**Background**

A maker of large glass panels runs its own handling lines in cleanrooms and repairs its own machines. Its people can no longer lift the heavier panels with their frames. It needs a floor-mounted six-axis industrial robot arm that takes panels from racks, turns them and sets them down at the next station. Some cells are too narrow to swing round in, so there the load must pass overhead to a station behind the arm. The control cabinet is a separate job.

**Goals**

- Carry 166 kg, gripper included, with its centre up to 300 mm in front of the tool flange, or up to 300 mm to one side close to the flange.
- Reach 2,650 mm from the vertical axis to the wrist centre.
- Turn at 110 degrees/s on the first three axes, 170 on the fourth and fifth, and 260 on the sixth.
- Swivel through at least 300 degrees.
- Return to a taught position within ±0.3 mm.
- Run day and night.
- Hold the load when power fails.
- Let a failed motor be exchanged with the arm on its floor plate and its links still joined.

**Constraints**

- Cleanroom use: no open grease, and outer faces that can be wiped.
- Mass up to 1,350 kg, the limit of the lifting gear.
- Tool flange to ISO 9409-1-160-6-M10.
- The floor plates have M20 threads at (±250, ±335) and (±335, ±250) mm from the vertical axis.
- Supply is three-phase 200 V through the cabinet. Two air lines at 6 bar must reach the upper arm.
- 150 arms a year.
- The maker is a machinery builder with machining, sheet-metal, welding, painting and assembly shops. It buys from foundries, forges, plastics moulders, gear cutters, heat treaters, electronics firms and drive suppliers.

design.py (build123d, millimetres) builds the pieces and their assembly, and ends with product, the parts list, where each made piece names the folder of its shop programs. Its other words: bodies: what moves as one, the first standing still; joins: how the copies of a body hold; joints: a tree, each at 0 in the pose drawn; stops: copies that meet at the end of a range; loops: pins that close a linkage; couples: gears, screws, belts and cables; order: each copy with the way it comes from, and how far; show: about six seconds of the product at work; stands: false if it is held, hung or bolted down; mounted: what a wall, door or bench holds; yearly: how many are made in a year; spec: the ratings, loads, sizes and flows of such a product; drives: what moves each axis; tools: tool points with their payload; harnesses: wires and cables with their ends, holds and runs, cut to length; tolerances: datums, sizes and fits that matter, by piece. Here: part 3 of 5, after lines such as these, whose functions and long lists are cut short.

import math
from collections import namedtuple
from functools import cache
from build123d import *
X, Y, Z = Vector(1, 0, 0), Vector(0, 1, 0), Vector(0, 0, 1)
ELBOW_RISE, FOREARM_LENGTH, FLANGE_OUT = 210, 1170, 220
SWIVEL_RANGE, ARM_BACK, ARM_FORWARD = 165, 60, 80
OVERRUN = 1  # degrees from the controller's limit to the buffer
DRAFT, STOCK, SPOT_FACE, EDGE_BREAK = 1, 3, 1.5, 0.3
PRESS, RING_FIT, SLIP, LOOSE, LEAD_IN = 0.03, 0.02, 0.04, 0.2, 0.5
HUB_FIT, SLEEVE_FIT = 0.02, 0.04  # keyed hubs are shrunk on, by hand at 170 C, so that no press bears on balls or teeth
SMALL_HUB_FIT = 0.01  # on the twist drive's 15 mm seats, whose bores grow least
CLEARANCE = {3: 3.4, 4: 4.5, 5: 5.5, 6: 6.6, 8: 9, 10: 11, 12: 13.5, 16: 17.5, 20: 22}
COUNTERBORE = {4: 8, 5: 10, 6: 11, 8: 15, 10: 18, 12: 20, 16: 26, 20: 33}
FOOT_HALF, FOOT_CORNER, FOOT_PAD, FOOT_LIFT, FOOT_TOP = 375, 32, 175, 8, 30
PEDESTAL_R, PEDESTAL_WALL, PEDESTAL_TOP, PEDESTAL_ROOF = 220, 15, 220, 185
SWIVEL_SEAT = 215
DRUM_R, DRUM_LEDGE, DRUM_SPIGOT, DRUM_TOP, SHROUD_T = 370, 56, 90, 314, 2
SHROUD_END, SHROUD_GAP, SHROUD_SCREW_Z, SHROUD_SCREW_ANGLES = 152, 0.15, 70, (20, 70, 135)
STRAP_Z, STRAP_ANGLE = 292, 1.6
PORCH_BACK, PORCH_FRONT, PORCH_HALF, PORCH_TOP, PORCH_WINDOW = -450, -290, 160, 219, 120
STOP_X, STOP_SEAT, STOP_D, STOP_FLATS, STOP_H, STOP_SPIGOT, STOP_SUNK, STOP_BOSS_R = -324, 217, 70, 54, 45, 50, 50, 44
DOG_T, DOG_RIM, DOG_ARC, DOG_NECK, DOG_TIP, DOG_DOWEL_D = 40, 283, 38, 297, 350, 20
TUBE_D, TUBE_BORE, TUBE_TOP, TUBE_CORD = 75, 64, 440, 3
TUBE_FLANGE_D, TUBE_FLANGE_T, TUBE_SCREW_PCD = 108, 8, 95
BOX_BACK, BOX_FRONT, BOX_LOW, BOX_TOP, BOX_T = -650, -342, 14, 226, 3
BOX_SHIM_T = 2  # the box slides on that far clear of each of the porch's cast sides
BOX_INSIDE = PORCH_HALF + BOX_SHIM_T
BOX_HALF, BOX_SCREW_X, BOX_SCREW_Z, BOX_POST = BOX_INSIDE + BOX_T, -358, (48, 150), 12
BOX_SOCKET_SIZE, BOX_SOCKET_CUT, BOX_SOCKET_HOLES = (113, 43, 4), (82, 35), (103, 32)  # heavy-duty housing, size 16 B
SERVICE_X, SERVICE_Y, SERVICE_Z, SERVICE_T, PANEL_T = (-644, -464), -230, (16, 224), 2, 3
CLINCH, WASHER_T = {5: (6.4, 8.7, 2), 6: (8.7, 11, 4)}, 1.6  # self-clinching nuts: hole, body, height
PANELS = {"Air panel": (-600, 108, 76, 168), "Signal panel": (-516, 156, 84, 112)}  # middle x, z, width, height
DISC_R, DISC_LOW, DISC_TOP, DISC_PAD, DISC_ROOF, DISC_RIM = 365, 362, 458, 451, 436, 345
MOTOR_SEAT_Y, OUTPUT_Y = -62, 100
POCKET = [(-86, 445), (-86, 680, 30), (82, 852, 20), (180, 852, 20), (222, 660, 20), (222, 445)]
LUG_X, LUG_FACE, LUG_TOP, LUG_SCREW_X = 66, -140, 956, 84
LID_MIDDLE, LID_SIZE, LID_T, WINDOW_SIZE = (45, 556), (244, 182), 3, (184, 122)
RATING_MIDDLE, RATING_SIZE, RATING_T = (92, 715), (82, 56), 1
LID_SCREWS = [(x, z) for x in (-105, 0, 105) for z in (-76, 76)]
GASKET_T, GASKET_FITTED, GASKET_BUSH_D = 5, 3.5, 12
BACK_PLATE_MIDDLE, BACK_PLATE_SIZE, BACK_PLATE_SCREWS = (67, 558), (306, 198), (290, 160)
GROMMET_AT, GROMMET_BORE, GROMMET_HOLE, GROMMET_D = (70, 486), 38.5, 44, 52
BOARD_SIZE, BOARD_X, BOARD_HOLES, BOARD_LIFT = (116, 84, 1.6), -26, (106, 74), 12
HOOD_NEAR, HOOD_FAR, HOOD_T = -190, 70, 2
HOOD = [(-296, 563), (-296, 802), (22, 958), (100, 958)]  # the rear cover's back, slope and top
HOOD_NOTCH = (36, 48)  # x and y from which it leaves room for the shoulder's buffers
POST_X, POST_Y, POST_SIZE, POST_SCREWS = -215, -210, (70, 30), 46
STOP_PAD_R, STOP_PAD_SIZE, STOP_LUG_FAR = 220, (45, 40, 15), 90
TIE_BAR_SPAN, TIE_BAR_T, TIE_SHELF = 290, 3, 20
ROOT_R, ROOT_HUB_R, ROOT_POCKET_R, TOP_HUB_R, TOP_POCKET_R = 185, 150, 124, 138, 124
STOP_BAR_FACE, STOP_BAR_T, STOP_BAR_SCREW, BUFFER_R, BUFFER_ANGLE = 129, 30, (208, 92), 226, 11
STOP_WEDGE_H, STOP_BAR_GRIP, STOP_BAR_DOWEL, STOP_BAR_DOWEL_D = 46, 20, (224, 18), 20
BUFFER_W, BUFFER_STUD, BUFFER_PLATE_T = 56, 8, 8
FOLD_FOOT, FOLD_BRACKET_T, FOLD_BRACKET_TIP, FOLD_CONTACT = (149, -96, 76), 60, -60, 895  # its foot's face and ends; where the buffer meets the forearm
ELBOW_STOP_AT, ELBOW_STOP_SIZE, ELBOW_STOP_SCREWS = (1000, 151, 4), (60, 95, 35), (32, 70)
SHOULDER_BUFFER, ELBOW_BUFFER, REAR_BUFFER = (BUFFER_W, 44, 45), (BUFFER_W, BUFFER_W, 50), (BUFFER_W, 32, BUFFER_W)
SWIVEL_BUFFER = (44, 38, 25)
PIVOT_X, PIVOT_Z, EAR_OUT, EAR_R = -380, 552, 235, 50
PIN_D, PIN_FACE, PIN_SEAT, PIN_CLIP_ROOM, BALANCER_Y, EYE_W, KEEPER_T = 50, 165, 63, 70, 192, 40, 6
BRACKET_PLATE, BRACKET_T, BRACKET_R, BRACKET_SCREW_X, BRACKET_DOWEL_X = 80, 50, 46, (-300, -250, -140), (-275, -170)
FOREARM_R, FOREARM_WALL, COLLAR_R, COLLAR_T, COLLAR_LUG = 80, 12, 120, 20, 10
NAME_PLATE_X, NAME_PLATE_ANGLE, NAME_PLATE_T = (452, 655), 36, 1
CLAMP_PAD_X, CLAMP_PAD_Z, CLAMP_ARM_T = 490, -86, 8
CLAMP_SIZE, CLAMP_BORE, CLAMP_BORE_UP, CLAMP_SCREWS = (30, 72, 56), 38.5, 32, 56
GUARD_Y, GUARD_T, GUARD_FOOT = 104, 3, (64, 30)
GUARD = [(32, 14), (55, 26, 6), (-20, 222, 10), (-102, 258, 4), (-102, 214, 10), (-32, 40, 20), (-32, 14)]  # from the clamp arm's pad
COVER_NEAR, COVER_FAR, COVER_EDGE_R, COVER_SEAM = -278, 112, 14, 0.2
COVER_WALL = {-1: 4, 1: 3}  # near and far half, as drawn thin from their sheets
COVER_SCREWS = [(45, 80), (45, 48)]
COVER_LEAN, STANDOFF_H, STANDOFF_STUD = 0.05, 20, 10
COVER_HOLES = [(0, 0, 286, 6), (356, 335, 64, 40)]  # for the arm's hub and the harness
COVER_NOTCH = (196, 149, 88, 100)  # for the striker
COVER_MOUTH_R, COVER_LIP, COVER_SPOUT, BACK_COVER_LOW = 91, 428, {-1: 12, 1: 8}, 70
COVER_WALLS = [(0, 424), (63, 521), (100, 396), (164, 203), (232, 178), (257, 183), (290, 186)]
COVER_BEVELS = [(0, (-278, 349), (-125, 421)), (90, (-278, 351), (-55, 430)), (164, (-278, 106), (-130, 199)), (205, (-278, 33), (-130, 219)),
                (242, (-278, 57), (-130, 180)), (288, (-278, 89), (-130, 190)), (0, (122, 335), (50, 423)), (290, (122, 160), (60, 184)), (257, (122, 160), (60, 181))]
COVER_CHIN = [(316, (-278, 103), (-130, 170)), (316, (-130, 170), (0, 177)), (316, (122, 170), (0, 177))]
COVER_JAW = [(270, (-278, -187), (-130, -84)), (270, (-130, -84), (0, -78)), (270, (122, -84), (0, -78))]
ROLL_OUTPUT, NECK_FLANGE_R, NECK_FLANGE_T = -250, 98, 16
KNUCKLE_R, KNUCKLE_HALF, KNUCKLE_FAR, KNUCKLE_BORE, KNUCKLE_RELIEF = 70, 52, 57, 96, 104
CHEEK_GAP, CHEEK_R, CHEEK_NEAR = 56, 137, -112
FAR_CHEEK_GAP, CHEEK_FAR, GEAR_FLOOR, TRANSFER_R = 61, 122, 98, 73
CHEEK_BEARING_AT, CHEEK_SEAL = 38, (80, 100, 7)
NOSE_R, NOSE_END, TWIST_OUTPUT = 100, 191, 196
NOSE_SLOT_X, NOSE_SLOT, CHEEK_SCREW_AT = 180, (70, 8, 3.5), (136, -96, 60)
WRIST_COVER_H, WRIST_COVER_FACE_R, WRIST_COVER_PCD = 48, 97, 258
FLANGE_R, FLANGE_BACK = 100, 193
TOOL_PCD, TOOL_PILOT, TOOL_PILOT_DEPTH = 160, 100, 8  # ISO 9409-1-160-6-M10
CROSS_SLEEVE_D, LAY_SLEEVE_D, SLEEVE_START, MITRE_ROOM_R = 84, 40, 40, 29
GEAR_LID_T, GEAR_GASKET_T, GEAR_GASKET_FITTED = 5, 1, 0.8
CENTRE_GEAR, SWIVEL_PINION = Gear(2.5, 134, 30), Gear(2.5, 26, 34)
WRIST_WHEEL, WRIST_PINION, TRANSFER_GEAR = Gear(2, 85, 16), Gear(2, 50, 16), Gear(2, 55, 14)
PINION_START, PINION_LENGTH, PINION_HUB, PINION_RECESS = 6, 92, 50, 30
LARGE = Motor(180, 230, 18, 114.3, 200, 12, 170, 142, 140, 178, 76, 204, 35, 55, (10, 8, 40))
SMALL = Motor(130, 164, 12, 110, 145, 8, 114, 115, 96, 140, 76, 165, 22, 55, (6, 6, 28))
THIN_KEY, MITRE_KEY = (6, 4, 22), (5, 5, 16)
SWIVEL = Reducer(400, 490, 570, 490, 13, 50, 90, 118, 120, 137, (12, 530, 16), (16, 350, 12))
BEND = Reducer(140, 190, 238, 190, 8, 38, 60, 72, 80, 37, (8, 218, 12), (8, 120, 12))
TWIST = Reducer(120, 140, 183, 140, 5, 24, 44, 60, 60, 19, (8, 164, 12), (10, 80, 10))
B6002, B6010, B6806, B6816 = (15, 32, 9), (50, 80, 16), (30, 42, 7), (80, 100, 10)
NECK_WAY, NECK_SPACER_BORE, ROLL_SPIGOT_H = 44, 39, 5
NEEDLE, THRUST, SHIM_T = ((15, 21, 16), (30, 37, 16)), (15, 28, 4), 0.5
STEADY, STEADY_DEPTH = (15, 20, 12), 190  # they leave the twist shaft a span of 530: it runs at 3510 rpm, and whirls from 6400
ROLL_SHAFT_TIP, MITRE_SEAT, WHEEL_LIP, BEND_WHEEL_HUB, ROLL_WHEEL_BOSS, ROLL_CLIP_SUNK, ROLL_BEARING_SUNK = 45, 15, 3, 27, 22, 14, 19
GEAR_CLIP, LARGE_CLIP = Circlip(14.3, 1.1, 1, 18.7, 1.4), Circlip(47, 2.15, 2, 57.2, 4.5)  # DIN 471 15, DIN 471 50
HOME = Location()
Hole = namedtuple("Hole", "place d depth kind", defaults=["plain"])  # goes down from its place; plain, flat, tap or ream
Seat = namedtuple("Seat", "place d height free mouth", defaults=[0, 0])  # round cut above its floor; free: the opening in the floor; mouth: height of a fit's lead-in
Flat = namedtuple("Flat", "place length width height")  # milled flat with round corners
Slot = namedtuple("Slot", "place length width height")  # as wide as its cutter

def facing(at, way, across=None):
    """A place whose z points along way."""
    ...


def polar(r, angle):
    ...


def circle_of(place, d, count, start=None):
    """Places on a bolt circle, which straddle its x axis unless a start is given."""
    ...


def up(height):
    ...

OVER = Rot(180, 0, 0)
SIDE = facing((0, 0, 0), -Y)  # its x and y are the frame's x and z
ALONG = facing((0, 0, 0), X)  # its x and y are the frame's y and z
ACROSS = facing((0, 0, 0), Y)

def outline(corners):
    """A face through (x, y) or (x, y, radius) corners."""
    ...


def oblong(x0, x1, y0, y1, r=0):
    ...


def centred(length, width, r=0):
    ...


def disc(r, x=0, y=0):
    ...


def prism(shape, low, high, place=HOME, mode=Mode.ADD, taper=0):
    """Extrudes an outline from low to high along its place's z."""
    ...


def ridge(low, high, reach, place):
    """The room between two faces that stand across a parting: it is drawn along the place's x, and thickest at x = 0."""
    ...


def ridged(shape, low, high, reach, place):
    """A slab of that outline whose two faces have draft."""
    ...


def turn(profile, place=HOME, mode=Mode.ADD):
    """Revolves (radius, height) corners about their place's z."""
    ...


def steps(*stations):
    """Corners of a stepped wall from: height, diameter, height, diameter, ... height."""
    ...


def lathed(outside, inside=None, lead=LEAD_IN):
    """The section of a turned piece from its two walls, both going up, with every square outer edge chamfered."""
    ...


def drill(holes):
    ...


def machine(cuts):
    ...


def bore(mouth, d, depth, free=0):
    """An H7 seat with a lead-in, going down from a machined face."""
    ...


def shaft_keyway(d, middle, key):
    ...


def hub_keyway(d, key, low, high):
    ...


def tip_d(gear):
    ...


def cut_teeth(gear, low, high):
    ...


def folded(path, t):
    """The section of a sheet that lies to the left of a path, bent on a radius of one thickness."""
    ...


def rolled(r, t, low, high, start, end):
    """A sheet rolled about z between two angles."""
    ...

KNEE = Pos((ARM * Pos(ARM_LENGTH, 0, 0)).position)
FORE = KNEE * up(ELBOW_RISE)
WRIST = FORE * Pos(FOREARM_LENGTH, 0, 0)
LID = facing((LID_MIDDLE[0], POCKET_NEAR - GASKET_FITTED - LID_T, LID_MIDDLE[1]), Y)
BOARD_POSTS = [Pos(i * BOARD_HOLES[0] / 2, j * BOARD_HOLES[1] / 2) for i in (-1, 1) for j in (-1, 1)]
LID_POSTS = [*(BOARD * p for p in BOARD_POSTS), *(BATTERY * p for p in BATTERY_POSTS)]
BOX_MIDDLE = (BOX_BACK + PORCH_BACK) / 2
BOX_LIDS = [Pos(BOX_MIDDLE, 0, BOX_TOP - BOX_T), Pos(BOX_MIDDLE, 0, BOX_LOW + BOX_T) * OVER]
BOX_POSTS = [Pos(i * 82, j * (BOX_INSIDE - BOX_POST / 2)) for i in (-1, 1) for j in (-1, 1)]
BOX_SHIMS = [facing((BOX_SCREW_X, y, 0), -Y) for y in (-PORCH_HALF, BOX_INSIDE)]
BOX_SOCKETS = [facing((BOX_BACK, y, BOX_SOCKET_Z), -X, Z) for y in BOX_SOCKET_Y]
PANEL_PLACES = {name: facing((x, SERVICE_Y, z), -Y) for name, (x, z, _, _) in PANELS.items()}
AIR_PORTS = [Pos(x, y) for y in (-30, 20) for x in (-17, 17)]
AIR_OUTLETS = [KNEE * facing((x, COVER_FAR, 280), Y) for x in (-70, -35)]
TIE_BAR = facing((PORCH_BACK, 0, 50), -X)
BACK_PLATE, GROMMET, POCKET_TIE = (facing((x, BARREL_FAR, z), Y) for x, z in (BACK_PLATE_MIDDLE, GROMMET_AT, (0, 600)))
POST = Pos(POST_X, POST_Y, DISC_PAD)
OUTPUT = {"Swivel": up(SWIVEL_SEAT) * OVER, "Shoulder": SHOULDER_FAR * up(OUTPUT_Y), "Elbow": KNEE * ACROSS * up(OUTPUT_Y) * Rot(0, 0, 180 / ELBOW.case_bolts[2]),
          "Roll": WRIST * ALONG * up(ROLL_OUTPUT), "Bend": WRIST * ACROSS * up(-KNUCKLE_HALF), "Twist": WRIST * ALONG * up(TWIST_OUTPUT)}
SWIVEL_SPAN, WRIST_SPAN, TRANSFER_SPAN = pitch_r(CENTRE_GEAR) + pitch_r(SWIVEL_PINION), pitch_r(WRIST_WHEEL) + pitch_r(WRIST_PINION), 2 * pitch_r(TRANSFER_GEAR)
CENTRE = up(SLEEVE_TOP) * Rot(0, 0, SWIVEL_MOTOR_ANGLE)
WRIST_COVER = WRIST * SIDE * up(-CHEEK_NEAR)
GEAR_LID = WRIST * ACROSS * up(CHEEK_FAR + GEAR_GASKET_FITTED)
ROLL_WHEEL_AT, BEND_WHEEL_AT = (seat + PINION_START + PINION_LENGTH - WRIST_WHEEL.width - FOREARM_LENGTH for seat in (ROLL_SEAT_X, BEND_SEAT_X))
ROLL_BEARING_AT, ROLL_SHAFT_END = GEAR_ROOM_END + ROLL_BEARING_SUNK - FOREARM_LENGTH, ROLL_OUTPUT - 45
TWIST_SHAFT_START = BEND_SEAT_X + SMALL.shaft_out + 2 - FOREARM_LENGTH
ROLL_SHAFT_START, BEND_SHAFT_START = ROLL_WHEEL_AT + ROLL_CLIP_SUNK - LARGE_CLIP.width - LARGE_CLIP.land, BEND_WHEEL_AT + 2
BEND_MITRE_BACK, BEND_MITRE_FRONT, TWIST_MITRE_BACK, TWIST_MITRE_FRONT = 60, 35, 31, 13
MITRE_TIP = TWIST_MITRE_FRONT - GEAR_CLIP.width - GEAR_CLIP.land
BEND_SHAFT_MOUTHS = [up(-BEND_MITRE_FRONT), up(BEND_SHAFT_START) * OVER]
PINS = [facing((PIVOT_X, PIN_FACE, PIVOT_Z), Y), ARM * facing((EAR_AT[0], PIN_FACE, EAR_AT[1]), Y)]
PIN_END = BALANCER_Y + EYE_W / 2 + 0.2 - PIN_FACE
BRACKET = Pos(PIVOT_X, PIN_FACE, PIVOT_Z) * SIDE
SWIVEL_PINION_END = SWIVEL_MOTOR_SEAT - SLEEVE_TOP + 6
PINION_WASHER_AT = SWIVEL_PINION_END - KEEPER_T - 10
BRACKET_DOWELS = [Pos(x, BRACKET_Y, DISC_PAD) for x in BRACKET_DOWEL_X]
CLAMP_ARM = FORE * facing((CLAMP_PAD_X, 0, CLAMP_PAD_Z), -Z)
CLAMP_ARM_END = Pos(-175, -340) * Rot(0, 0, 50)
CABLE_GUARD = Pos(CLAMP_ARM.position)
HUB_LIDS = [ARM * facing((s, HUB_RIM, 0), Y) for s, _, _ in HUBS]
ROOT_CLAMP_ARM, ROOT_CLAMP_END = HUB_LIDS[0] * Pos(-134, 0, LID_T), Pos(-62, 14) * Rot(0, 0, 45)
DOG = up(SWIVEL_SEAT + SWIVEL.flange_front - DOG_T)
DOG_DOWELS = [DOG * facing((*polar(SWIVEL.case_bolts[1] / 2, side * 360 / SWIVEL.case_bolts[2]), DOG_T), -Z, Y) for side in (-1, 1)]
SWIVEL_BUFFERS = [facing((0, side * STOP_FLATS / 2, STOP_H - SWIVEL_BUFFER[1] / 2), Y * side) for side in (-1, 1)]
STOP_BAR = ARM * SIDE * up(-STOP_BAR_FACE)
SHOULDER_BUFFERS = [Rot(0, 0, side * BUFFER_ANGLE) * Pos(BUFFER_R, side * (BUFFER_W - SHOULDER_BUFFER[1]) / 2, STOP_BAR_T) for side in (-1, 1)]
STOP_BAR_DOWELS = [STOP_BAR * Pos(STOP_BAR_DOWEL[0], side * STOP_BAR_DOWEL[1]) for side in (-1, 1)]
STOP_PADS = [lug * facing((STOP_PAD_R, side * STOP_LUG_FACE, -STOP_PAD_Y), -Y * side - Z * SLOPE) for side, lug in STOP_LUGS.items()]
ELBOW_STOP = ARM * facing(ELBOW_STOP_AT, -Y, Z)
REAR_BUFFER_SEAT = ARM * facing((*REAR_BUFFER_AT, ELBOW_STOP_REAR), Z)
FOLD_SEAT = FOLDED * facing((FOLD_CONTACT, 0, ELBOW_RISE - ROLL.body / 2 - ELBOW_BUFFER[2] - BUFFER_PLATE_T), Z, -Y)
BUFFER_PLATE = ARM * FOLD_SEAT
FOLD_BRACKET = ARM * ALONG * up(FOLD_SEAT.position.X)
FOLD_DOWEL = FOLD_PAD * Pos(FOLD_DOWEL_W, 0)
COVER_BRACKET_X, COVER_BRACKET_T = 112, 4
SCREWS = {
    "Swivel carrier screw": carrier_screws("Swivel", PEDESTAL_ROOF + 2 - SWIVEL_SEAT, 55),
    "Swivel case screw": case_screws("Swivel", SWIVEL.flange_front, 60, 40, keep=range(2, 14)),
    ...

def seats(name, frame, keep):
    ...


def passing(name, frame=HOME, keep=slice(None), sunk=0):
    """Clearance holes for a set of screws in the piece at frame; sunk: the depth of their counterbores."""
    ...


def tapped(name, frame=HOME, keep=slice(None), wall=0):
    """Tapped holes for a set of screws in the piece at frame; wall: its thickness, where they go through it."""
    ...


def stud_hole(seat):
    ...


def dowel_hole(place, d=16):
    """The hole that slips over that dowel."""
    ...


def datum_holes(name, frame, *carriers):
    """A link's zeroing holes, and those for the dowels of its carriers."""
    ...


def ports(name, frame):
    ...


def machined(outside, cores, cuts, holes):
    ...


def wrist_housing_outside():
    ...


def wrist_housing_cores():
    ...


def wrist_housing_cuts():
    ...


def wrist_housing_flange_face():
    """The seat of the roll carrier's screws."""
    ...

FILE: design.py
def wrist_housing_bores():
    """The shaft's way through the neck, as diameter and depth: the drilled way, the bearing seat and its shoulder"""
    return [(NECK_WAY, -ROLL_OUTPUT - BEND_MITRE_BACK - 2 * B6806[2] - 2), (B6806[1] - RING_FIT, -ROLL_OUTPUT - BEND_MITRE_BACK), (40, -ROLL_OUTPUT - 40)]


def wrist_housing_holes():
    return passing("Roll carrier screw", WRIST) + tapped("Bend carrier screw", WRIST) + ports("Wrist housing", WRIST) + datum_holes("Wrist housing", WRIST, "Roll", "Bend")


@cache
def make_wrist_housing():
    way = [Hole(ALONG * up(ROLL_OUTPUT) * OVER, d, depth, "flat") for d, depth in wrist_housing_bores()]
    return machined(wrist_housing_outside(), wrist_housing_cores(), [*wrist_housing_cuts(), wrist_housing_flange_face()], way + wrist_housing_holes())


def transfer_outline(r):
    return oblong(-r, TRANSFER_SPAN + r, -r, r, r)


@cache
def tilting_body_outside():
    cheek = facing((0, 0, 0), Y, Z)  # its x and y are the wrist's z and x
    back, shoulder = KNUCKLE_R + 5, NOSE_R + 48  # the back slopes at 45 degrees to clear the neck
    with BuildPart() as body:
        add(ridged(disc(CHEEK_R), CHEEK_NEAR - 2, -CHEEK_GAP - 2.5, CHEEK_R + 5, cheek))
        add(ridged([(-104, 40), (104, 40), (NOSE_R - 2, shoulder + 2, 16), (0, shoulder + 4), (2 - NOSE_R, shoulder + 2, 16)], -NOSE_R + 4, -CHEEK_GAP - 3, CHEEK_R + 5, cheek))
        add(ridged(Rot(0, 0, 90) * outline(transfer_outline(TRANSFER_R)), FAR_CHEEK_GAP + 1.5, CHEEK_FAR + 2, TRANSFER_R + 5, cheek))
        add(ridged([(-28, back + 1), (0, back), (28, back + 1), (NOSE_R - 4, shoulder - 3), (NOSE_R - 4, shoulder + 1), (0, shoulder + 3), (4 - NOSE_R, shoulder + 1), (4 - NOSE_R, shoulder - 3)], -70, 66, NOSE_R, cheek))
        turn([(0, back + 33), (58, back + 33), (NOSE_R + 3, shoulder + 6), (NOSE_R + 3, shoulder + 9), (NOSE_R, shoulder + 12), (NOSE_R, NOSE_END + 8), (0, NOSE_END + 8)], ALONG)
        add(ridge(-200, NOSE_END + 1, CHEEK_R + 5, facing((0, 0, 0), X, Z)), mode=Mode.INTERSECT)
    return body.part


@cache
def tilting_body_cores():
    with BuildPart() as ring:
        prism(disc(BEND.body / 2 - STOCK), CHEEK_NEAR - 45, -CHEEK_GAP + 1, ACROSS)
    with BuildPart() as gears:
        prism(transfer_outline(tip_d(TRANSFER_GEAR) / 2 + 3), GEAR_FLOOR + 2, CHEEK_FAR + 45, ACROSS)
        prism(disc(CROSS_SLEEVE_D / 2 - STOCK), FAR_CHEEK_GAP - 1, GEAR_FLOOR + 3, ACROSS)
        prism(disc(LAY_SLEEVE_D / 2 - STOCK, TRANSFER_SPAN), 8, GEAR_FLOOR + 3, ACROSS)
    with BuildPart() as nose:
        floor = TWIST_OUTPUT - TWIST.length - STOCK
        turn([(0, floor), *steps(floor, TWIST.pilot - 2 * STOCK, TWIST_OUTPUT - TWIST.flange_back + STOCK, TWIST.flange - 4, NOSE_END + 50), (0, NOSE_END + 50)], ALONG)
        r = MITRE_ROOM_R  # the mitre gears' room is walled off from the bend reducer's seat
        prism([(TRANSFER_SPAN - r, -r, r), (floor + 1, -r), (floor + 1, r), (TRANSFER_SPAN - r, r, r)], 18 - CHEEK_GAP, TWIST_MITRE_BACK + 4, ACROSS)
    return [ring.part, gears.part, nose.part]


def tilting_body_cuts():
    near, far, floor = SIDE * up(-CHEEK_NEAR), ACROSS * up(CHEEK_FAR), ACROSS * up(GEAR_FLOOR)
    sunk, seat, lay = BEND.flange_back - BEND.flange_front, ALONG * up(TWIST_OUTPUT - TWIST.flange_back), Pos(TRANSFER_SPAN, 0)
    return [Seat(near, 2 * CHEEK_R + 6, 5, 180), bore(near, BEND.flange + 1, sunk, 180), bore(near * up(-sunk), BEND.body, -CHEEK_NEAR - sunk - CHEEK_GAP + 1, 180),
            Flat(far * Pos(TRANSFER_SPAN / 2, 0), TRANSFER_SPAN + 2 * TRANSFER_R + 6, 2 * TRANSFER_R + 6, 4),
            Seat(floor, CROSS_SLEEVE_D + 10, 2, 70), bore(floor, CROSS_SLEEVE_D, GEAR_FLOOR - FAR_CHEEK_GAP + 1, 70),
            Seat(floor * lay, LAY_SLEEVE_D + 10, 2), bore(floor * lay, LAY_SLEEVE_D, GEAR_FLOOR - 8, 30),
            Seat(ALONG * up(NOSE_END), 2 * NOSE_R + 6, 4, 170), Seat(seat * up(STOCK), TWIST.flange + 3, NOSE_END - seat.position.X - STOCK, 170), Seat(seat, TWIST.flange + 3, STOCK, 130),
            bore(seat, TWIST.pilot, TWIST.back - TWIST.flange_back + 1, 130), Slot(facing((NOSE_SLOT_X, NOSE_SLOT[2] - NOSE_R, 0), -Y, Z), *NOSE_SLOT)]


def tilting_body_clamp_holes():
    return ports("Tilting body", WRIST)


def tilting_body_holes():
    sets, spot_face = ("Bend case screw", "Wrist cover screw", "Cheek screw", "Gear lid screw", "Twist case screw"), Hole(facing(CHEEK_SCREW_AT, -Y) * up(2), COUNTERBORE[8], 2, "flat")
    return [spot_face, *(hole for name in sets for hole in tapped(name, WRIST)), *datum_holes("Tilting body", WRIST)]


@cache
def make_tilting_body():
    return machined(tilting_body_outside(), tilting_body_cores(), tilting_body_cuts(), tilting_body_clamp_holes() + tilting_body_holes())


# ---------------------------------------------------------------- elbow cover


def facet(angle, a, b, inset):
    """The plane of a facet, moved in by inset; its normal points outward."""
    x, z = polar(1, angle)
    normal = Vector(x, -(b[1] - a[1]) / (b[0] - a[0]), z).normalized()
    return Plane(origin=Vector(x * a[1], a[0], z * a[1]) - normal * inset, z_dir=normal)


@cache
def cover_skeleton():
    """The cover's facets, drawn in by the radius of its edges."""
    r = COVER_EDGE_R
    walls = [(angle, (0, d), (side * 100, d - 100 * COVER_LEAN)) for angle, d in COVER_WALLS for side in (-1, 1)]
    lobes = []
    for underside in (COVER_CHIN, COVER_JAW):
        with BuildPart() as lobe:
            prism(centred(1200, 1200), r - COVER_FAR, -COVER_NEAR - r, SIDE)
            for row in walls + COVER_BEVELS + underside:
                split(bisect_by=facet(*row, r), keep=Keep.BOTTOM)
        lobes.append(lobe.part)
    return (lobes[0] + lobes[1]).solid()

@cache
def cover_form(wall, spout):
    """The solid inside a wall of that thickness, with the spout that is trimmed to the mouth's lip."""
    with BuildPart() as form:
        add(cover_skeleton().offset_3d([], COVER_EDGE_R - wall, kind=Kind.ARC))
        r, root = COVER_MOUTH_R + spout - wall, COVER_LIP - spout - wall * math.tan(math.radians(22.5))
        turn([(0, root - 80), (r, root - 80), (r, root, 8 - wall), (r - 40, root + 40), (0, root + 40)], facing((0, 0, ELBOW_RISE), X, Z))
        add(ridge(-COVER_LIP, COVER_LIP + 15, 300, ALONG), mode=Mode.INTERSECT)
    return form.part


def cover_half(side, holes, low=None, notches=()):
    with BuildPart() as half:
        add(cover_form(0, COVER_SPOUT[side]))
        add(cover_form(COVER_WALL[side], COVER_SPOUT[side]), mode=Mode.SUBTRACT)
        split(bisect_by=Plane(origin=(0, 0, 0), z_dir=Y * side).offset(COVER_SEAM / 2))
        if low:
            split(bisect_by=Plane.XY.offset(low))
        split(bisect_by=Plane.YZ.offset(COVER_LIP), keep=Keep.BOTTOM)
        machine(notches)
        drill(holes)
    return half.part


@cache
def make_elbow_cover():
    return cover_half(-1, passing("Cover screw", KNEE))


def back_cover_holes():
    return passing("Back cover screw", KNEE) + [Hole(KNEE.inverse() * place, 12.5, 5) for place in AIR_OUTLETS]


def back_cover_openings():
    return [Hole(facing((x, COVER_FAR, z), Y), d, depth, "flat") for x, z, d, depth in COVER_HOLES]


def back_cover_notches():
    x, z, length, width = COVER_NOTCH
    return [Flat(facing((x, COVER_FAR + 0.3, z), -Y), length, width, 6)]


@cache
def make_elbow_back_cover():
    """It ends above the reducer, round which the lower arm swings. The motors and brakes under it are sealed, and their leads don't move."""
    return cover_half(1, back_cover_holes() + back_cover_openings(), BACK_COVER_LOW, back_cover_notches())


# ---------------------------------------------------------------- turned pieces


def turned(section, holes=(), teeth=None, hub_key=None, shaft_keys=(), grooves=()):
    with BuildPart() as piece:
        turn(section)
        for d, low, high in grooves:
            turn(oblong(d / 2, d, low, high), mode=Mode.SUBTRACT)
        if teeth:
            cut_teeth(*teeth)
        if hub_key:
            hub_keyway(*hub_key, min(z for _, z in section), max(z for _, z in section))
        for keyway in shaft_keys:
            shaft_keyway(*keyway)
        drill(holes)
    return piece.part


def journal(bearing):
    """The k5 seat of a bearing's inner ring."""
    return bearing[0] + RING_FIT / 2


def bearing_sleeve(outside):
    """A sleeve with an H7 seat for a 6002 bearing at each end; pressed in, it closes them to the bearing's size."""
    low, top, (_, d, w) = outside[0][1], outside[-1][1], B6002
    return dict(section=lathed(outside, steps(low, d + RING_FIT, SLEEVE_START + w, d - 4, GEAR_FLOOR - 4 - w, d + RING_FIT, top)))


def wrist_wheel(seat, outside, inside):
    return dict(section=lathed(outside, inside), teeth=(WRIST_WHEEL, 0, WRIST_WHEEL.width), hub_key=(seat, THIN_KEY))


def clip_groove(clip, face, way):
    """The groove for a circlip that lies against a face, on that side of it."""
    return clip.groove, *sorted((face, face + way * clip.width))


BEND_WHEEL_BACK = BEND_SHAFT_START - WHEEL_LIP - BEND_WHEEL_AT
ROLL_KEYS = [(B6010[0], ROLL_WHEEL_AT + ROLL_CLIP_SUNK + 13, THIN_KEY), (ROLL_SHAFT_TIP, ROLL_SHAFT_END - 15, THIN_KEY)]
BEND_KEYS = [(B6806[0], z, THIN_KEY) for z in (BEND_SHAFT_START + 13, -BEND_MITRE_FRONT - 13)]
TWIST_KEYS = [(MITRE_SEAT, z, MITRE_KEY) for z in (TWIST_SHAFT_START + 11, -TWIST_MITRE_FRONT - 9.5)]
TRANSFER_KEYS = [(MITRE_SEAT, z, MITRE_KEY) for z in (TWIST_MITRE_FRONT + 9.5, GEAR_FLOOR + 8)]
TWIST_GROOVE = clip_groove(GEAR_CLIP, -TWIST_MITRE_FRONT, 1)
NECK_BEARING_BACK = -BEND_MITRE_BACK - 2 * B6806[2]
NECK_SPACER_START, NECK_SPACER_END = ROLL_OUTPUT + ROLL_SPIGOT_H, NECK_BEARING_BACK - SHIM_T
TRANSFER_END = GEAR_FLOOR + 5 + TRANSFER_GEAR.width
FLANGE_FACE = up(FLANGE_OUT - TWIST_OUTPUT)
TURNED = {
    "Wrist cover": dict(
        section=lathed([(CHEEK_R, 0), (CHEEK_R, 8), (122, 8), (WRIST_COVER_FACE_R + 2, WRIST_COVER_H - 1), (WRIST_COVER_FACE_R, WRIST_COVER_H)],
                       [(97, 0), (97, 15), (84, WRIST_COVER_H - 8), (0, WRIST_COVER_H - 8), (0, WRIST_COVER_H)]),
        holes=passing("Wrist cover screw", WRIST_COVER) + passing("Bend case screw", WRIST_COVER, sunk=26)),
    "Tool flange": dict(
        section=lathed([(FLANGE_R, FLANGE_BACK - TWIST_OUTPUT), (FLANGE_R, FLANGE_OUT - TWIST_OUTPUT - 3), (FLANGE_R - 3, FLANGE_OUT - TWIST_OUTPUT)],
                       steps(FLANGE_BACK - TWIST_OUTPUT, TWIST.carrier, 0, 40, FLANGE_OUT - TWIST_OUTPUT - TOOL_PILOT_DEPTH, TOOL_PILOT, FLANGE_OUT - TWIST_OUTPUT)),
        holes=passing("Flange screw", OUTPUT["Twist"], sunk=10) + [Hole(p, 10, FLANGE_OUT - FLANGE_BACK + 4, "tap") for p in circle_of(FLANGE_FACE, TOOL_PCD, 6, 0)] + [Hole(FLANGE_FACE * Pos(0, TOOL_PCD / 2), 10, 12, "ream")]
        + datum_holes("Tool flange", OUTPUT["Twist"], "Twist")),
    # The drives' turned pieces
    "Cable tube": dict(section=lathed(steps(PEDESTAL_ROOF - SWIVEL_SEAT, TUBE_D - LOOSE, 0, TUBE_FLANGE_D, TUBE_FLANGE_T, TUBE_D, TUBE_TOP - SWIVEL_SEAT),
                                      steps(PEDESTAL_ROOF - SWIVEL_SEAT, TUBE_BORE, TUBE_TOP - SWIVEL_SEAT), 1.5), holes=passing("Tube screw", up(SWIVEL_SEAT))),
    # The neck spacer is shorter than its room by more than the lengths scatter. The room is gauged, and a shim in the bearings' seat is picked to leave 0.05 of end play
    "Neck spacer": dict(section=lathed(steps(NECK_SPACER_START, NECK_WAY - LOOSE, NECK_SPACER_END - 3, B6806[1] - LOOSE, NECK_SPACER_END),
                                       steps(NECK_SPACER_START, NECK_SPACER_BORE, NECK_SPACER_END), 0.2)),
    "Centre gear": dict(section=lathed(steps(-4, tip_d(CENTRE_GEAR), CENTRE_GEAR.width - 4), steps(-4, SWIVEL.bore - 1, 0, 84, 16, 290, CENTRE_GEAR.width - 4)),
                        holes=passing("Centre gear screw", CENTRE), teeth=(CENTRE_GEAR, -4, CENTRE_GEAR.width - 4)),
    "Swivel pinion": dict(section=lathed(steps(PINION_START, 54, SWIVEL_PINION_END - SWIVEL_PINION.width, tip_d(SWIVEL_PINION), SWIVEL_PINION_END),
                                         steps(PINION_START, LARGE.shaft + SLIP, PINION_WASHER_AT, 45, SWIVEL_PINION_END)),
                          teeth=(SWIVEL_PINION, SWIVEL_PINION_END - SWIVEL_PINION.width, SWIVEL_PINION_END), hub_key=(LARGE.shaft, LARGE.key)),
    "Balancer pin": dict(section=lathed(steps(-PIN_SEAT - LARGE_CLIP.width - 3, PIN_D + 2 * PRESS, 0, 64, PIN_END - EYE_W - 0.4, PIN_D - SLIP, PIN_END)),
                         holes=tapped("Keeper screw", PINS[0], slice(1)), grooves=[clip_groove(LARGE_CLIP, -PIN_SEAT, -1)]),
    "Swivel stop": dict(section=lathed(steps(-STOP_SUNK, STOP_SPIGOT + 2 * PRESS, 0, STOP_D, STOP_H), lead=1)),
    "Keeper": dict(section=lathed(steps(0, 58, KEEPER_T), steps(0, CLEARANCE[10], KEEPER_T))),
    "Pinion washer": dict(section=lathed(steps(0, 44.5, KEEPER_T), steps(0, CLEARANCE[10], KEEPER_T))),
    "End washer": dict(section=lathed(steps(0, PINION_RECESS - 0.5, KEEPER_T), steps(0, CLEARANCE[8], KEEPER_T))),
    # A wrist pinion is shrunk onto its motor's shaft, and an end screw clamps it against the shaft's shoulder
    "Wrist pinion": dict(section=lathed(steps(0, 42, PINION_LENGTH - WRIST_PINION.width, tip_d(WRIST_PINION), PINION_LENGTH), steps(0, SMALL.shaft - HUB_FIT, PINION_HUB, PINION_RECESS, PINION_LENGTH)),
                         teeth=(WRIST_PINION, PINION_LENGTH - WRIST_PINION.width, PINION_LENGTH), hub_key=(SMALL.shaft, SMALL.key)),
    "Roll wheel": wrist_wheel(B6010[0], steps(0, tip_d(WRIST_WHEEL), WRIST_WHEEL.width, 76, ROLL_WHEEL_BOSS, 60, ROLL_BEARING_AT - ROLL_WHEEL_AT),
                              steps(0, 66, ROLL_CLIP_SUNK, journal(B6010) - HUB_FIT, ROLL_BEARING_AT - ROLL_WHEEL_AT)),
    # The bend wheel's lip lies between the shaft's end and the rear thrust bearing
    "Bend wheel": wrist_wheel(B6806[0], steps(BEND_WHEEL_BACK, 46, 0, tip_d(WRIST_WHEEL), WRIST_WHEEL.width, 46, BEND_WHEEL_HUB),
                              steps(BEND_WHEEL_BACK, 19, BEND_WHEEL_BACK + WHEEL_LIP, B6806[0] - HUB_FIT, BEND_WHEEL_HUB)),
    "Roll shaft": dict(section=lathed(steps(ROLL_SHAFT_START, journal(B6010), ROLL_BEARING_AT + B6010[2], 55, ROLL_SHAFT_END - 40, ROLL_SHAFT_TIP - SLIP, ROLL_SHAFT_END),
                                      steps(ROLL_SHAFT_START, NEEDLE[1][1] - RING_FIT, ROLL_SHAFT_START + NEEDLE[1][2], 35, ROLL_SHAFT_END)),
                       shaft_keys=ROLL_KEYS, grooves=[clip_groove(LARGE_CLIP, ROLL_WHEEL_AT + ROLL_CLIP_SUNK, -1)]),
    "Bend shaft": dict(section=lathed(steps(BEND_SHAFT_START, B6806[0], ROLL_SHAFT_START + NEEDLE[1][2] + 4, 32, NECK_BEARING_BACK, journal(B6806), -BEND_MITRE_FRONT),
                                      steps(BEND_SHAFT_START, NEEDLE[0][1] - RING_FIT, BEND_SHAFT_START + NEEDLE[0][2], 19, -BEND_MITRE_FRONT - NEEDLE[0][2], NEEDLE[0][1] - RING_FIT, -BEND_MITRE_FRONT)),
                       holes=[hole for mouth in BEND_SHAFT_MOUTHS for hole in (Hole(mouth, STEADY[1] + 0.5, STEADY_DEPTH - STEADY[2] - 1), Hole(mouth, STEADY[1] - RING_FIT, STEADY_DEPTH, "ream"))],
                       shaft_keys=BEND_KEYS),
    "Twist shaft": dict(section=lathed(steps(TWIST_SHAFT_START, MITRE_SEAT, -MITRE_TIP)), shaft_keys=TWIST_KEYS, grooves=[TWIST_GROOVE]),
    "Transfer shaft": dict(section=lathed(steps(MITRE_TIP, MITRE_SEAT, TWIST_MITRE_BACK, 18, SLEEVE_START - SHIM_T, journal(B6002), TRANSFER_END + GEAR_CLIP.width + GEAR_CLIP.land)),
                           shaft_keys=TRANSFER_KEYS, grooves=[clip_groove(GEAR_CLIP, TWIST_MITRE_FRONT, -1), clip_groove(GEAR_CLIP, TRANSFER_END, 1)]),
    "Transfer gear": dict(section=lathed(steps(SHIM_T - 9, 30, 0, tip_d(TRANSFER_GEAR), TRANSFER_GEAR.width), steps(SHIM_T - 9, journal(B6002) - SMALL_HUB_FIT, TRANSFER_GEAR.width)),
                          teeth=(TRANSFER_GEAR, 0, TRANSFER_GEAR.width), hub_key=(B6002[0], MITRE_KEY)),
    # The cheek bearing's inner ring floats on a g5 seat, so that the reducer alone locates the hand
    "Cross sleeve": bearing_sleeve(steps(CHEEK_BEARING_AT, B6816[0] - RING_FIT / 2, FAR_CHEEK_GAP - 1, CROSS_SLEEVE_D + SLEEVE_FIT, GEAR_FLOOR, CROSS_SLEEVE_D + 5, GEAR_FLOOR + 3)),
    "Lay sleeve": bearing_sleeve(steps(SLEEVE_START, LAY_SLEEVE_D + SLEEVE_FIT, GEAR_FLOOR, LAY_SLEEVE_D + 5, GEAR_FLOOR + 3)),
}


@cache
def make_wrist_cover():
    return turned(**TURNED["Wrist cover"])


@cache
def make_tool_flange():
    return turned(**TURNED["Tool flange"])


@cache
def make_cable_tube():
    return turned(**TURNED["Cable tube"])


@cache
def make_neck_spacer():
    return turned(**TURNED["Neck spacer"])


@cache
def make_centre_gear():
    return turned(**TURNED["Centre gear"])


@cache
def make_swivel_pinion():
    return turned(**TURNED["Swivel pinion"])


@cache
def make_balancer_pin():
    return turned(**TURNED["Balancer pin"])


@cache
def make_keeper():
    return turned(**TURNED["Keeper"])


@cache
def make_pinion_washer():
    return turned(**TURNED["Pinion washer"])


@cache
def make_end_washer():
    return turned(**TURNED["End washer"])


@cache
def make_wrist_pinion():
    return turned(**TURNED["Wrist pinion"])


@cache
def make_roll_wheel():
    return turned(**TURNED["Roll wheel"])


@cache
def make_bend_wheel():
    return turned(**TURNED["Bend wheel"])


@cache
def make_roll_shaft():
    return turned(**TURNED["Roll shaft"])


@cache
def make_bend_shaft():
    return turned(**TURNED["Bend shaft"])


@cache
def make_twist_shaft():
    return turned(**TURNED["Twist shaft"])


@cache
def make_transfer_shaft():
    return turned(**TURNED["Transfer shaft"])


@cache
def make_transfer_gear():
    return turned(**TURNED["Transfer gear"])


@cache
def make_cross_sleeve():
    return turned(**TURNED["Cross sleeve"])


@cache
def make_lay_sleeve():
    return turned(**TURNED["Lay sleeve"])


# ---------------------------------------------------------------- sheet and plate


def plate(shape, t, holes=(), windows=()):
    with BuildPart() as piece:
        prism(shape, 0, t)
        for window in windows:
            prism(window, 0, t, mode=Mode.SUBTRACT)
        drill(holes)
    return piece.part


def rolled_sheet(r, t, low, high, start, end, holes):
    with BuildPart() as piece:
        rolled(r, t, low, high, start, end)
        drill(holes)
    return piece.part


STRAP_T = 8
ROLLED = {
    "Near shroud": (DRUM_R, SHROUD_T, DRUM_LEDGE, DRUM_TOP, SHROUD_GAP - SHROUD_END, -SHROUD_GAP, passing("Shroud screw", keep=slice(3)) + passing("Strap screw", keep=slice(0, 6, 5))),
    "Far shroud": (DRUM_R, SHROUD_T, DRUM_LEDGE, DRUM_TOP, SHROUD_GAP, SHROUD_END - SHROUD_GAP, passing("Shroud screw", keep=slice(3, 6)) + passing("Strap screw", keep=slice(1, 3))),
    "Rear shroud": (DRUM_R, SHROUD_T, PORCH_TOP, DRUM_TOP, SHROUD_END + SHROUD_GAP, 360 - SHROUD_END - SHROUD_GAP, passing("Strap screw", keep=slice(3, 5))),
    "Shroud strap": (DRUM_R - STRAP_T, STRAP_T, PORCH_TOP + 4, DRUM_TOP - 4, -2 * STRAP_ANGLE - 0.5, 2 * STRAP_ANGLE + 0.5, tapped("Strap screw", keep=slice(2))),
    "Name plate": (FOREARM_R, NAME_PLATE_T, *NAME_PLATE_X, 180 - NAME_PLATE_ANGLE, 180 + NAME_PLATE_ANGLE, passing("Name plate screw", FORE * ALONG)),
}


@cache
def make_near_shroud():
    return rolled_sheet(*ROLLED["Near shroud"])


@cache
def make_far_shroud():
    return rolled_sheet(*ROLLED["Far shroud"])


@cache
def make_rear_shroud():
    return rolled_sheet(*ROLLED["Rear shroud"])


@cache
def make_shroud_strap():
    return rolled_sheet(*ROLLED["Shroud strap"])


@cache
def make_name_plate():
    return rolled_sheet(*ROLLED["Name plate"])


BOX = Pos(BOX_MIDDLE, 0, 0)
SERVICE = facing((sum(SERVICE_X) / 2, SERVICE_Y, sum(SERVICE_Z) / 2), Y)
HOOD_PLACE = Pos(HOOD[0][0], 0, HOOD[0][1])
COVER_BRACKET = KNEE * Pos(COVER_BRACKET_X, MOTOR_SEAT_Y, 64)
SHEET_HOLES = {
    "Connector box": passing("Box screw", BOX, slice(2)) + passing("Socket screw", BOX),
    "Box lid": passing("Box lid screw", BOX_LIDS[0], slice(4)),
    "Box shim": passing("Box screw", BOX_SHIMS[0], slice(2)),
    "Box post": tapped("Box lid screw", BOX_LIDS[0] * BOX_POSTS[0], slice(0, 6, 5)),
    "Service box": [Hole(seat, CLINCH[5][0], PANEL_T + SERVICE_T + 1) for seat in seats("Panel screw", SERVICE, slice(None))],
    "Air panel": passing("Panel screw", PANEL_PLACES["Air panel"], slice(4)) + [Hole(p * up(PANEL_T), 12.5, PANEL_T + 1) for p in AIR_PORTS],
    "Signal panel": passing("Panel screw", PANEL_PLACES["Signal panel"], slice(4, 8)),
    "Tie bar": passing("Tie bar screw", TIE_BAR),
    "Pocket back plate": passing("Back plate screw", BACK_PLATE),
    "Swivel dog": passing("Dog screw", DOG) + [dowel_hole(DOG.inverse() * place, DOG_DOWEL_D) for place in DOG_DOWELS],
    "Swivel stop": [stud_hole(seat) for seat in SWIVEL_BUFFERS],
    "Stop pad": passing("Stop bolt", STOP_PADS[0], slice(2), STOP_PAD_SIZE[2] - SCREWS["Stop bolt"].grip),
    "Elbow stop": passing("Elbow stop screw", ELBOW_STOP, sunk=ELBOW_STOP_SIZE[2] - SCREWS["Elbow stop screw"].grip) + [dowel_hole(HOME), stud_hole(ELBOW_STOP.inverse() * REAR_BUFFER_SEAT)],
    "Root lid": passing("Hub lid screw", HUB_LIDS[0], slice(6)) + passing("Root clamp arm screw", HUB_LIDS[0]),
    "Root clamp arm": passing("Root clamp arm screw", ROOT_CLAMP_ARM) + tapped("Clamp screw", ROOT_CLAMP_ARM, slice(2, 4)),
    "Top lid": passing("Hub lid screw", HUB_LIDS[1], slice(6, 12)),
    "Cable guard": passing("Guard screw", CABLE_GUARD),
    "Pocket lid": passing("Lid screw", LID) + [Hole(LID.inverse() * post * up(LID_T - BOARD_LIFT), 4.2, LID_T + 1) for post in LID_POSTS],
    "Lid gasket": [Hole(Pos(x, y, GASKET_T), GASKET_BUSH_D + 0.5, GASKET_T) for x, y in LID_SCREWS],
    "Rear cover": passing("Rear cover screw", HOOD_PLACE, slice(2)),
    "Rear cover side": passing("Rear cover screw", HOOD_PLACE, slice(2, 4)) + passing("Post screw", HOOD_PLACE),
    "Rear cover far side": [],
    "Cover post": passing("Post screw", POST),
    "Balancer bracket": passing("Bracket screw", BRACKET, slice(2), 100) + passing("Bracket screw", BRACKET, slice(2, 3), 30)
    + [dowel_hole(BRACKET.inverse() * place) for place in BRACKET_DOWELS],
    "Stop bar": passing("Stop bar screw", STOP_BAR, sunk=STOP_BAR_T - STOP_BAR_GRIP) + passing("Buffer screw", STOP_BAR, sunk=STOP_BAR_T - SCREWS["Buffer screw"].grip)
    + [dowel_hole(STOP_BAR.inverse() * place, STOP_BAR_DOWEL_D) for place in STOP_BAR_DOWELS],
    "Fold bracket": passing("Fold bracket screw", FOLD_BRACKET, slice(1), 160) + passing("Fold bracket screw", FOLD_BRACKET, slice(1, 3), 70)
    + tapped("Buffer plate screw", FOLD_BRACKET) + [dowel_hole(FOLD_BRACKET.inverse() * FOLD_DOWEL)],
    "Buffer plate": passing("Buffer plate screw", BUFFER_PLATE) + [Hole(up(BUFFER_PLATE_T), 8, BUFFER_PLATE_T + 3, "tap")],
    "Clamp arm": passing("Clamp arm screw", CLAMP_ARM) + tapped("Clamp screw", CLAMP_ARM, slice(6, 8)) + tapped("Guard screw", CLAMP_ARM),
    "Cover bracket": passing("Cover bracket screw", COVER_BRACKET) + [Hole(seat, CLINCH[6][0], 12) for seat in seats("Cover screw", COVER_BRACKET, slice(2))],
    "Gear lid": passing("Gear lid screw", GEAR_LID),
}


def foot_notch():
    prism(oblong(-FOOT_HALF - 3 - BOX_MIDDLE, -BOX_MIDDLE, 0, FOOT_TOP + 3, 4), -BOX_HALF - 1, BOX_HALF + 1, SIDE, Mode.SUBTRACT)


@cache
def make_box_far_side():
    with BuildPart() as side:
        prism(oblong(BOX_BACK + BOX_T - BOX_MIDDLE, BOX_FRONT - BOX_MIDDLE, BOX_INSIDE, BOX_HALF), BOX_LOW, BOX_TOP)
        foot_notch()
        drill(passing("Box screw", BOX, slice(2, 4)))
    return side.part


@cache
def make_connector_box():
    back, front, y = BOX_BACK - BOX_MIDDLE, BOX_FRONT - BOX_MIDDLE, BOX_HALF
    with BuildPart() as box:
        prism(folded([(back, y), (back, -y), (front, -y)], BOX_T), BOX_LOW, BOX_TOP)
        foot_notch()
        prism(centred(70, 110, 15), SERVICE_Y + BOX_HALF + 1, SERVICE_Y + BOX_INSIDE - 1, BOX.inverse() * PANEL_PLACES["Air panel"], Mode.SUBTRACT)  # for the hoses
        for socket in BOX_SOCKETS:
            prism(centred(*BOX_SOCKET_CUT, 3), 1, -BOX_T - 1, BOX.inverse() * socket, Mode.SUBTRACT)
        drill(SHEET_HOLES["Connector box"])
    return box.part


@cache
def make_box_lid():
    x, y = (PORCH_BACK - BOX_BACK) / 2, BOX_INSIDE - 0.5
    return plate(oblong(BOX_T + 0.5 - x, x - 2, -y, y, 4), BOX_T, SHEET_HOLES["Box lid"])


@cache
def make_box_shim():
    """It is picked from 1 to 3 thick to suit the casting, and drops in from above once the box is on"""
    return plate(oblong(-14, 14, FOOT_TOP + 4, PORCH_TOP, 3), BOX_SHIM_T, SHEET_HOLES["Box shim"])


@cache
def make_box_post():
    with BuildPart() as post:
        prism(centred(BOX_POST, BOX_POST), BOX_LOW - BOX_TOP + 2 * BOX_T, 0)
        drill(SHEET_HOLES["Box post"])
    return post.part


@cache
def make_service_box():
    x, y, deep, t = (SERVICE_X[1] - SERVICE_X[0]) / 2, (SERVICE_Z[1] - SERVICE_Z[0]) / 2, -SERVICE_Y - BOX_HALF, SERVICE_T
    with BuildPart() as tray:
        prism(folded([(-y, deep), (-y, 0), (y, 0), (y, deep)], t), 2 * t - x, x - 2 * t, ALONG)
        prism(folded([(-x, deep), (-x, 0), (x, 0), (x, deep)], t), 2 * t - y, y - 2 * t, SIDE)
        for name, (_, _, w, h) in PANELS.items():
            prism(centred(w - 18, h - 44, 5), 1, -t - 1, SERVICE.inverse() * PANEL_PLACES[name], Mode.SUBTRACT)
        drill(SHEET_HOLES["Service box"])
    return tray.part


@cache
def make_air_panel():
    return plate(centred(*PANELS["Air panel"][2:], 4), PANEL_T, SHEET_HOLES["Air panel"])


@cache
def make_signal_panel():
    return plate(centred(*PANELS["Signal panel"][2:], 4), PANEL_T, SHEET_HOLES["Signal panel"])


def tie_slots(place=HOME):
    return [place * Pos(x, 0) * outline(centred(6, 10, 2)) for x in (-12, 12)]


@cache
def make_pocket_back_plate():
    own = BACK_PLATE.inverse()
    return plate(centred(*BACK_PLATE_SIZE, 5), LID_T, SHEET_HOLES["Pocket back plate"], [own * GROMMET * disc(GROMMET_HOLE / 2), *tie_slots(own * POCKET_TIE)])


@cache
def make_tie_bar():
    half, t = TIE_BAR_SPAN / 2 + 10, TIE_BAR_T
    with BuildPart() as bar:  # an angle with a pair of slots for the tie
        prism(folded([(-TIE_SHELF, 32), (-TIE_SHELF, 0), (12, 0)], t), -half, half, ALONG)
        for slot in tie_slots():
            prism(slot, -1, t + 1, facing((0, -TIE_SHELF, 20), Y), Mode.SUBTRACT)
        for side in (-1, 1):
            prism(centred(20, 80), 9, 40, Pos(side * half, 0), Mode.SUBTRACT)
        drill(SHEET_HOLES["Tie bar"])
    return bar.part


@cache
def swivel_dog_blank():
    angle, inside = math.radians(180 - SWIVEL_RANGE - OVERRUN), SWIVEL.body / 2 + 2
    flank = [(u, (u * math.sin(angle) - STOP_FLATS / 2 - SWIVEL_BUFFER[2]) / math.cos(angle), r) for u, r in ((DOG_NECK, 10), (DOG_TIP, 4))]
    half = [(DOG_RIM - 10, 38), *flank]
    with BuildPart() as dog:
        rolled(inside, DOG_RIM - inside, 0, DOG_T, -DOG_ARC, DOG_ARC)
        prism(half + [(u, -v, *r) for u, v, *r in half[::-1]], 0, DOG_T)
        fillet([e for e in dog.edges().filter_by(Axis.Z) if e.center().X < DOG_RIM], 4)
    return dog.part


@cache
def make_swivel_dog():
    """Its flanks meet the buffers squarely; a round dowel takes the blow, and a diamond pin its moment. In a runaway its soft neck bends, at about 170 kN, before pins, screws or post give way"""
    return machined(swivel_dog_blank(), [], [], SHEET_HOLES["Swivel dog"])


def swivel_stop_flats():
    return [Flat(facing((0, side * STOP_FLATS / 2, STOP_H / 2), Y * side), STOP_D, STOP_H + 10, (STOP_D - STOP_FLATS) / 2) for side in (-1, 1)]


@cache
def make_swivel_stop():
    return machined(turned(**TURNED["Swivel stop"]), [], swivel_stop_flats(), SHEET_HOLES["Swivel stop"])


@cache
def make_pocket_lid():
    return plate(centred(*LID_SIZE, 5), LID_T, SHEET_HOLES["Pocket lid"])


@cache
def make_rating_plate():
    return plate(centred(*RATING_SIZE, 3), RATING_T)


@cache
def make_lid_gasket():
    return plate(centred(*LID_SIZE, 5), GASKET_T, SHEET_HOLES["Lid gasket"], [centred(*WINDOW_SIZE, 12)])


@cache
def make_encoder_board():
    return plate(centred(*BOARD_SIZE[:2]), BOARD_SIZE[2], [Hole(p * up(2), 3.2, 3) for p in BOARD_POSTS])


def hood_side(front, rake=0):
    """The outline of a side of the rear cover, which follows the pocket's roof."""
    (back, low), gap = HOOD[0], 6
    return [*HOOD[:3], (front, HOOD[3][1]), (front - rake, POCKET[2][1] - 12), (POCKET[1][0] - gap, POCKET[1][1] + 2), (POCKET[1][0] - gap, low)]


@cache
def make_rear_cover():
    with BuildPart() as cover:
        prism(folded(HOOD[::-1], HOOD_T), HOOD_T - HOOD_FAR, -HOOD_NEAR - HOOD_T, HOOD_PLACE.inverse() * SIDE)
        prism(oblong(HOOD_NOTCH[0], HOOD[3][0] + 10, HOOD_NOTCH[1], HOOD_FAR + 10, 4), LUG_TOP - 1, LUG_TOP + 5, HOOD_PLACE.inverse(), Mode.SUBTRACT)
        drill(SHEET_HOLES["Rear cover"])
    return cover.part


@cache
def make_rear_cover_side():
    t, own, low, step = HOOD_T, HOOD_PLACE.inverse(), HOOD[0][1], LUG_X - 4
    with BuildPart() as side:
        prism(hood_side(step - 2 * t - 4), -HOOD_NEAR - t, -HOOD_NEAR, own * SIDE)
        prism(oblong(-259, -121, low - 1, low + 7), -HOOD_NEAR - t, -HOOD_NEAR, own * SIDE, Mode.SUBTRACT)
        prism(folded([(POST_Y - 17, low), (HOOD_NEAR + t, low), (HOOD_NEAR + t, low + 20)], t), -256, -124, own * ALONG)
        prism(folded([(step - 20, HOOD_NEAR), (step, HOOD_NEAR), (step, LUG_FACE - t), (HOOD[3][0], LUG_FACE - t)], t), 860, LUG_TOP - 4, own)
        drill(SHEET_HOLES["Rear cover side"])
    return side.part


@cache
def make_rear_cover_far_side():
    with BuildPart() as side:
        prism(hood_side(HOOD_NOTCH[0], 28), -HOOD_FAR, HOOD_T - HOOD_FAR, HOOD_PLACE.inverse() * SIDE)
    return side.part


@cache
def make_cover_post():
    return plate(centred(*POST_SIZE), HOOD[0][1] - DISC_PAD, SHEET_HOLES["Cover post"])


def bracket_outline(stock=0):
    foot, r = DISC_PAD - PIVOT_Z, BRACKET_R
    return [(-r, r, r - 2), (-r, -24, 30), (52, foot + 4), (52, foot - stock), (266, foot - stock), (266, foot + 44, 8), (30, r, 60)]

def bracket_cuts():
    """The plate is thinned beside the cylinder, and keeps its thickness round the pin, close up to the eye."""
    step = BRACKET_PLATE - BRACKET_T
    return [Flat(Pos(BRACKET_R + 115, -29, step) * OVER, 230, 160, step), Flat(Rot(0, 0, 40) * Pos(BRACKET_R + 15, 0, step) * OVER, 30, 80, step),
            Seat(up(PIN_SEAT), PIN_CLIP_ROOM, BRACKET_PLATE - PIN_SEAT), bore(OVER, PIN_D, PIN_SEAT + 1)]


@cache
def make_balancer_bracket():
    with BuildPart() as bracket:
        prism(bracket_outline(), 0, BRACKET_PLATE)
        machine(bracket_cuts())
        drill(SHEET_HOLES["Balancer bracket"])
    return bracket.part


def stop_bar_outline():
    half = [(ROOT_R + 3, 114, 8), (226, 114, 15), (260, 60, 30)]
    return half + [(u, -v, r) for u, v, r in half[::-1]]


def stop_bar_cuts():
    """The buffers' beds. They leave a wedge standing, which backs whichever buffer strikes its pad."""
    width = 100
    return [Flat(bed * Pos(0, side * (width - SHOULDER_BUFFER[1] - LOOSE) / 2), 116, width, STOP_WEDGE_H) for side, bed in zip((-1, 1), SHOULDER_BUFFERS)]


@cache
def make_stop_bar():
    """A blow of 120 kN, twice what drive and weight give together, bends the wedge with 105 MPa; two dowels pass it into the arm."""
    with BuildPart() as bar:
        prism(stop_bar_outline(), 0, STOP_BAR_T + STOP_WEDGE_H)
        machine(stop_bar_cuts())
        drill(SHEET_HOLES["Stop bar"])
    return bar.part


def fold_bracket_outline(stock=0):
    (face, front, rear), nose = FOLD_FOOT, round(FOLD_SEAT.position.Z) - 5
    return [(face + stock, front), (face + stock, rear), (face - 26, rear, 8), (FOLD_BRACKET_TIP, nose + 32, 12), (FOLD_BRACKET_TIP, nose), (32, nose), (face - 40, front, 30)]


def fold_bracket_seat():
    """The buffer plate's seat is sloped, so that the buffer meets the forearm squarely."""
    return Flat(FOLD_BRACKET.inverse() * BUFFER_PLATE, 150, FOLD_BRACKET_T + 24, 10)


@cache
def make_fold_bracket():
    """It holds the large buffer in the forearm's plane, 895 from the elbow: drive and weight together press that with 16 kN, or 6 MPa."""
    with BuildPart() as bracket:
        prism(fold_bracket_outline(), -FOLD_BRACKET_T / 2, FOLD_BRACKET_T / 2)
        machine([fold_bracket_seat()])
        drill(SHEET_HOLES["Fold bracket"])
    return bracket.part


@cache
def make_stop_pad():
    return plate(centred(*STOP_PAD_SIZE[:2]), STOP_PAD_SIZE[2], SHEET_HOLES["Stop pad"])


@cache
def make_elbow_stop():
    return plate(centred(*ELBOW_STOP_SIZE[:2]), ELBOW_STOP_SIZE[2], SHEET_HOLES["Elbow stop"])


@cache
def make_root_lid():
    return plate(disc(ROOT_HUB_R - 1), LID_T, SHEET_HOLES["Root lid"])


@cache
def make_top_lid():
    return plate(disc(TOP_HUB_R - 1), LID_T, SHEET_HOLES["Top lid"])


@cache
def make_cable_guard():
    length, width = GUARD_FOOT
    with BuildPart() as guard:
        prism(folded([(GUARD_Y, GUARD[0][1]), (GUARD_Y, 0), (GUARD_Y + width, 0)], GUARD_T), -length / 2, length / 2, ALONG)
        prism(GUARD, -GUARD_Y - GUARD_T, -GUARD_Y, SIDE)
        drill(SHEET_HOLES["Cable guard"])
    return guard.part


@cache
def make_buffer_plate():
    return plate(oblong(-30, 59, -30, 30, 5), BUFFER_PLATE_T, SHEET_HOLES["Buffer plate"])


def clamp_seat(place):
    """The corners of a plate round a harness clamp."""
    return [(*tuple((place * Pos(x, y)).position)[:2], r) for x, y, r in centred(CLAMP_SIZE[0] + 2, CLAMP_SIZE[1] + 4, 6)]


@cache
def make_clamp_arm():
    tip = clamp_seat(CLAMP_ARM_END)
    return plate([(36, 20, 6), (-36, 20, 6), (-36, -95, 20), (-215, -175, 20), *tip[2:], *tip[:2], (-165, -325, 10), (-165, -208, 20), (-8, -138, 20), (36, -138, 6)], CLAMP_ARM_T, SHEET_HOLES["Clamp arm"])


@cache
def make_root_clamp_arm():
    tip = clamp_seat(ROOT_CLAMP_END)
    return plate([(14, 40, 6), *tip[2:], tip[0], (-14, -40, 10), (14, -40, 6)], CLAMP_ARM_T, SHEET_HOLES["Root clamp arm"])


@cache
def make_cover_bracket():
    t, out = COVER_BRACKET_T, COVER_NEAR + COVER_WALL[-1] - MOTOR_SEAT_Y
    with BuildPart() as bracket:
        prism(folded([(COVER_SCREWS[0][0] - 17 - COVER_BRACKET_X, out), (0, out), (0, -t), (38, -t)], t), -30, 30)
        drill(SHEET_HOLES["Cover bracket"])
    return bracket.part


@cache
def make_gear_lid():
    return plate(transfer_outline(TRANSFER_R + 1), GEAR_LID_T, SHEET_HOLES["Gear lid"])


@cache
def make_gear_lid_gasket():
    return plate(transfer_outline(TRANSFER_R + 1), GEAR_GASKET_T, passing("Gear lid screw", GEAR_LID * up(-GEAR_GASKET_T)), [transfer_outline(tip_d(TRANSFER_GEAR) / 2 + 3)])
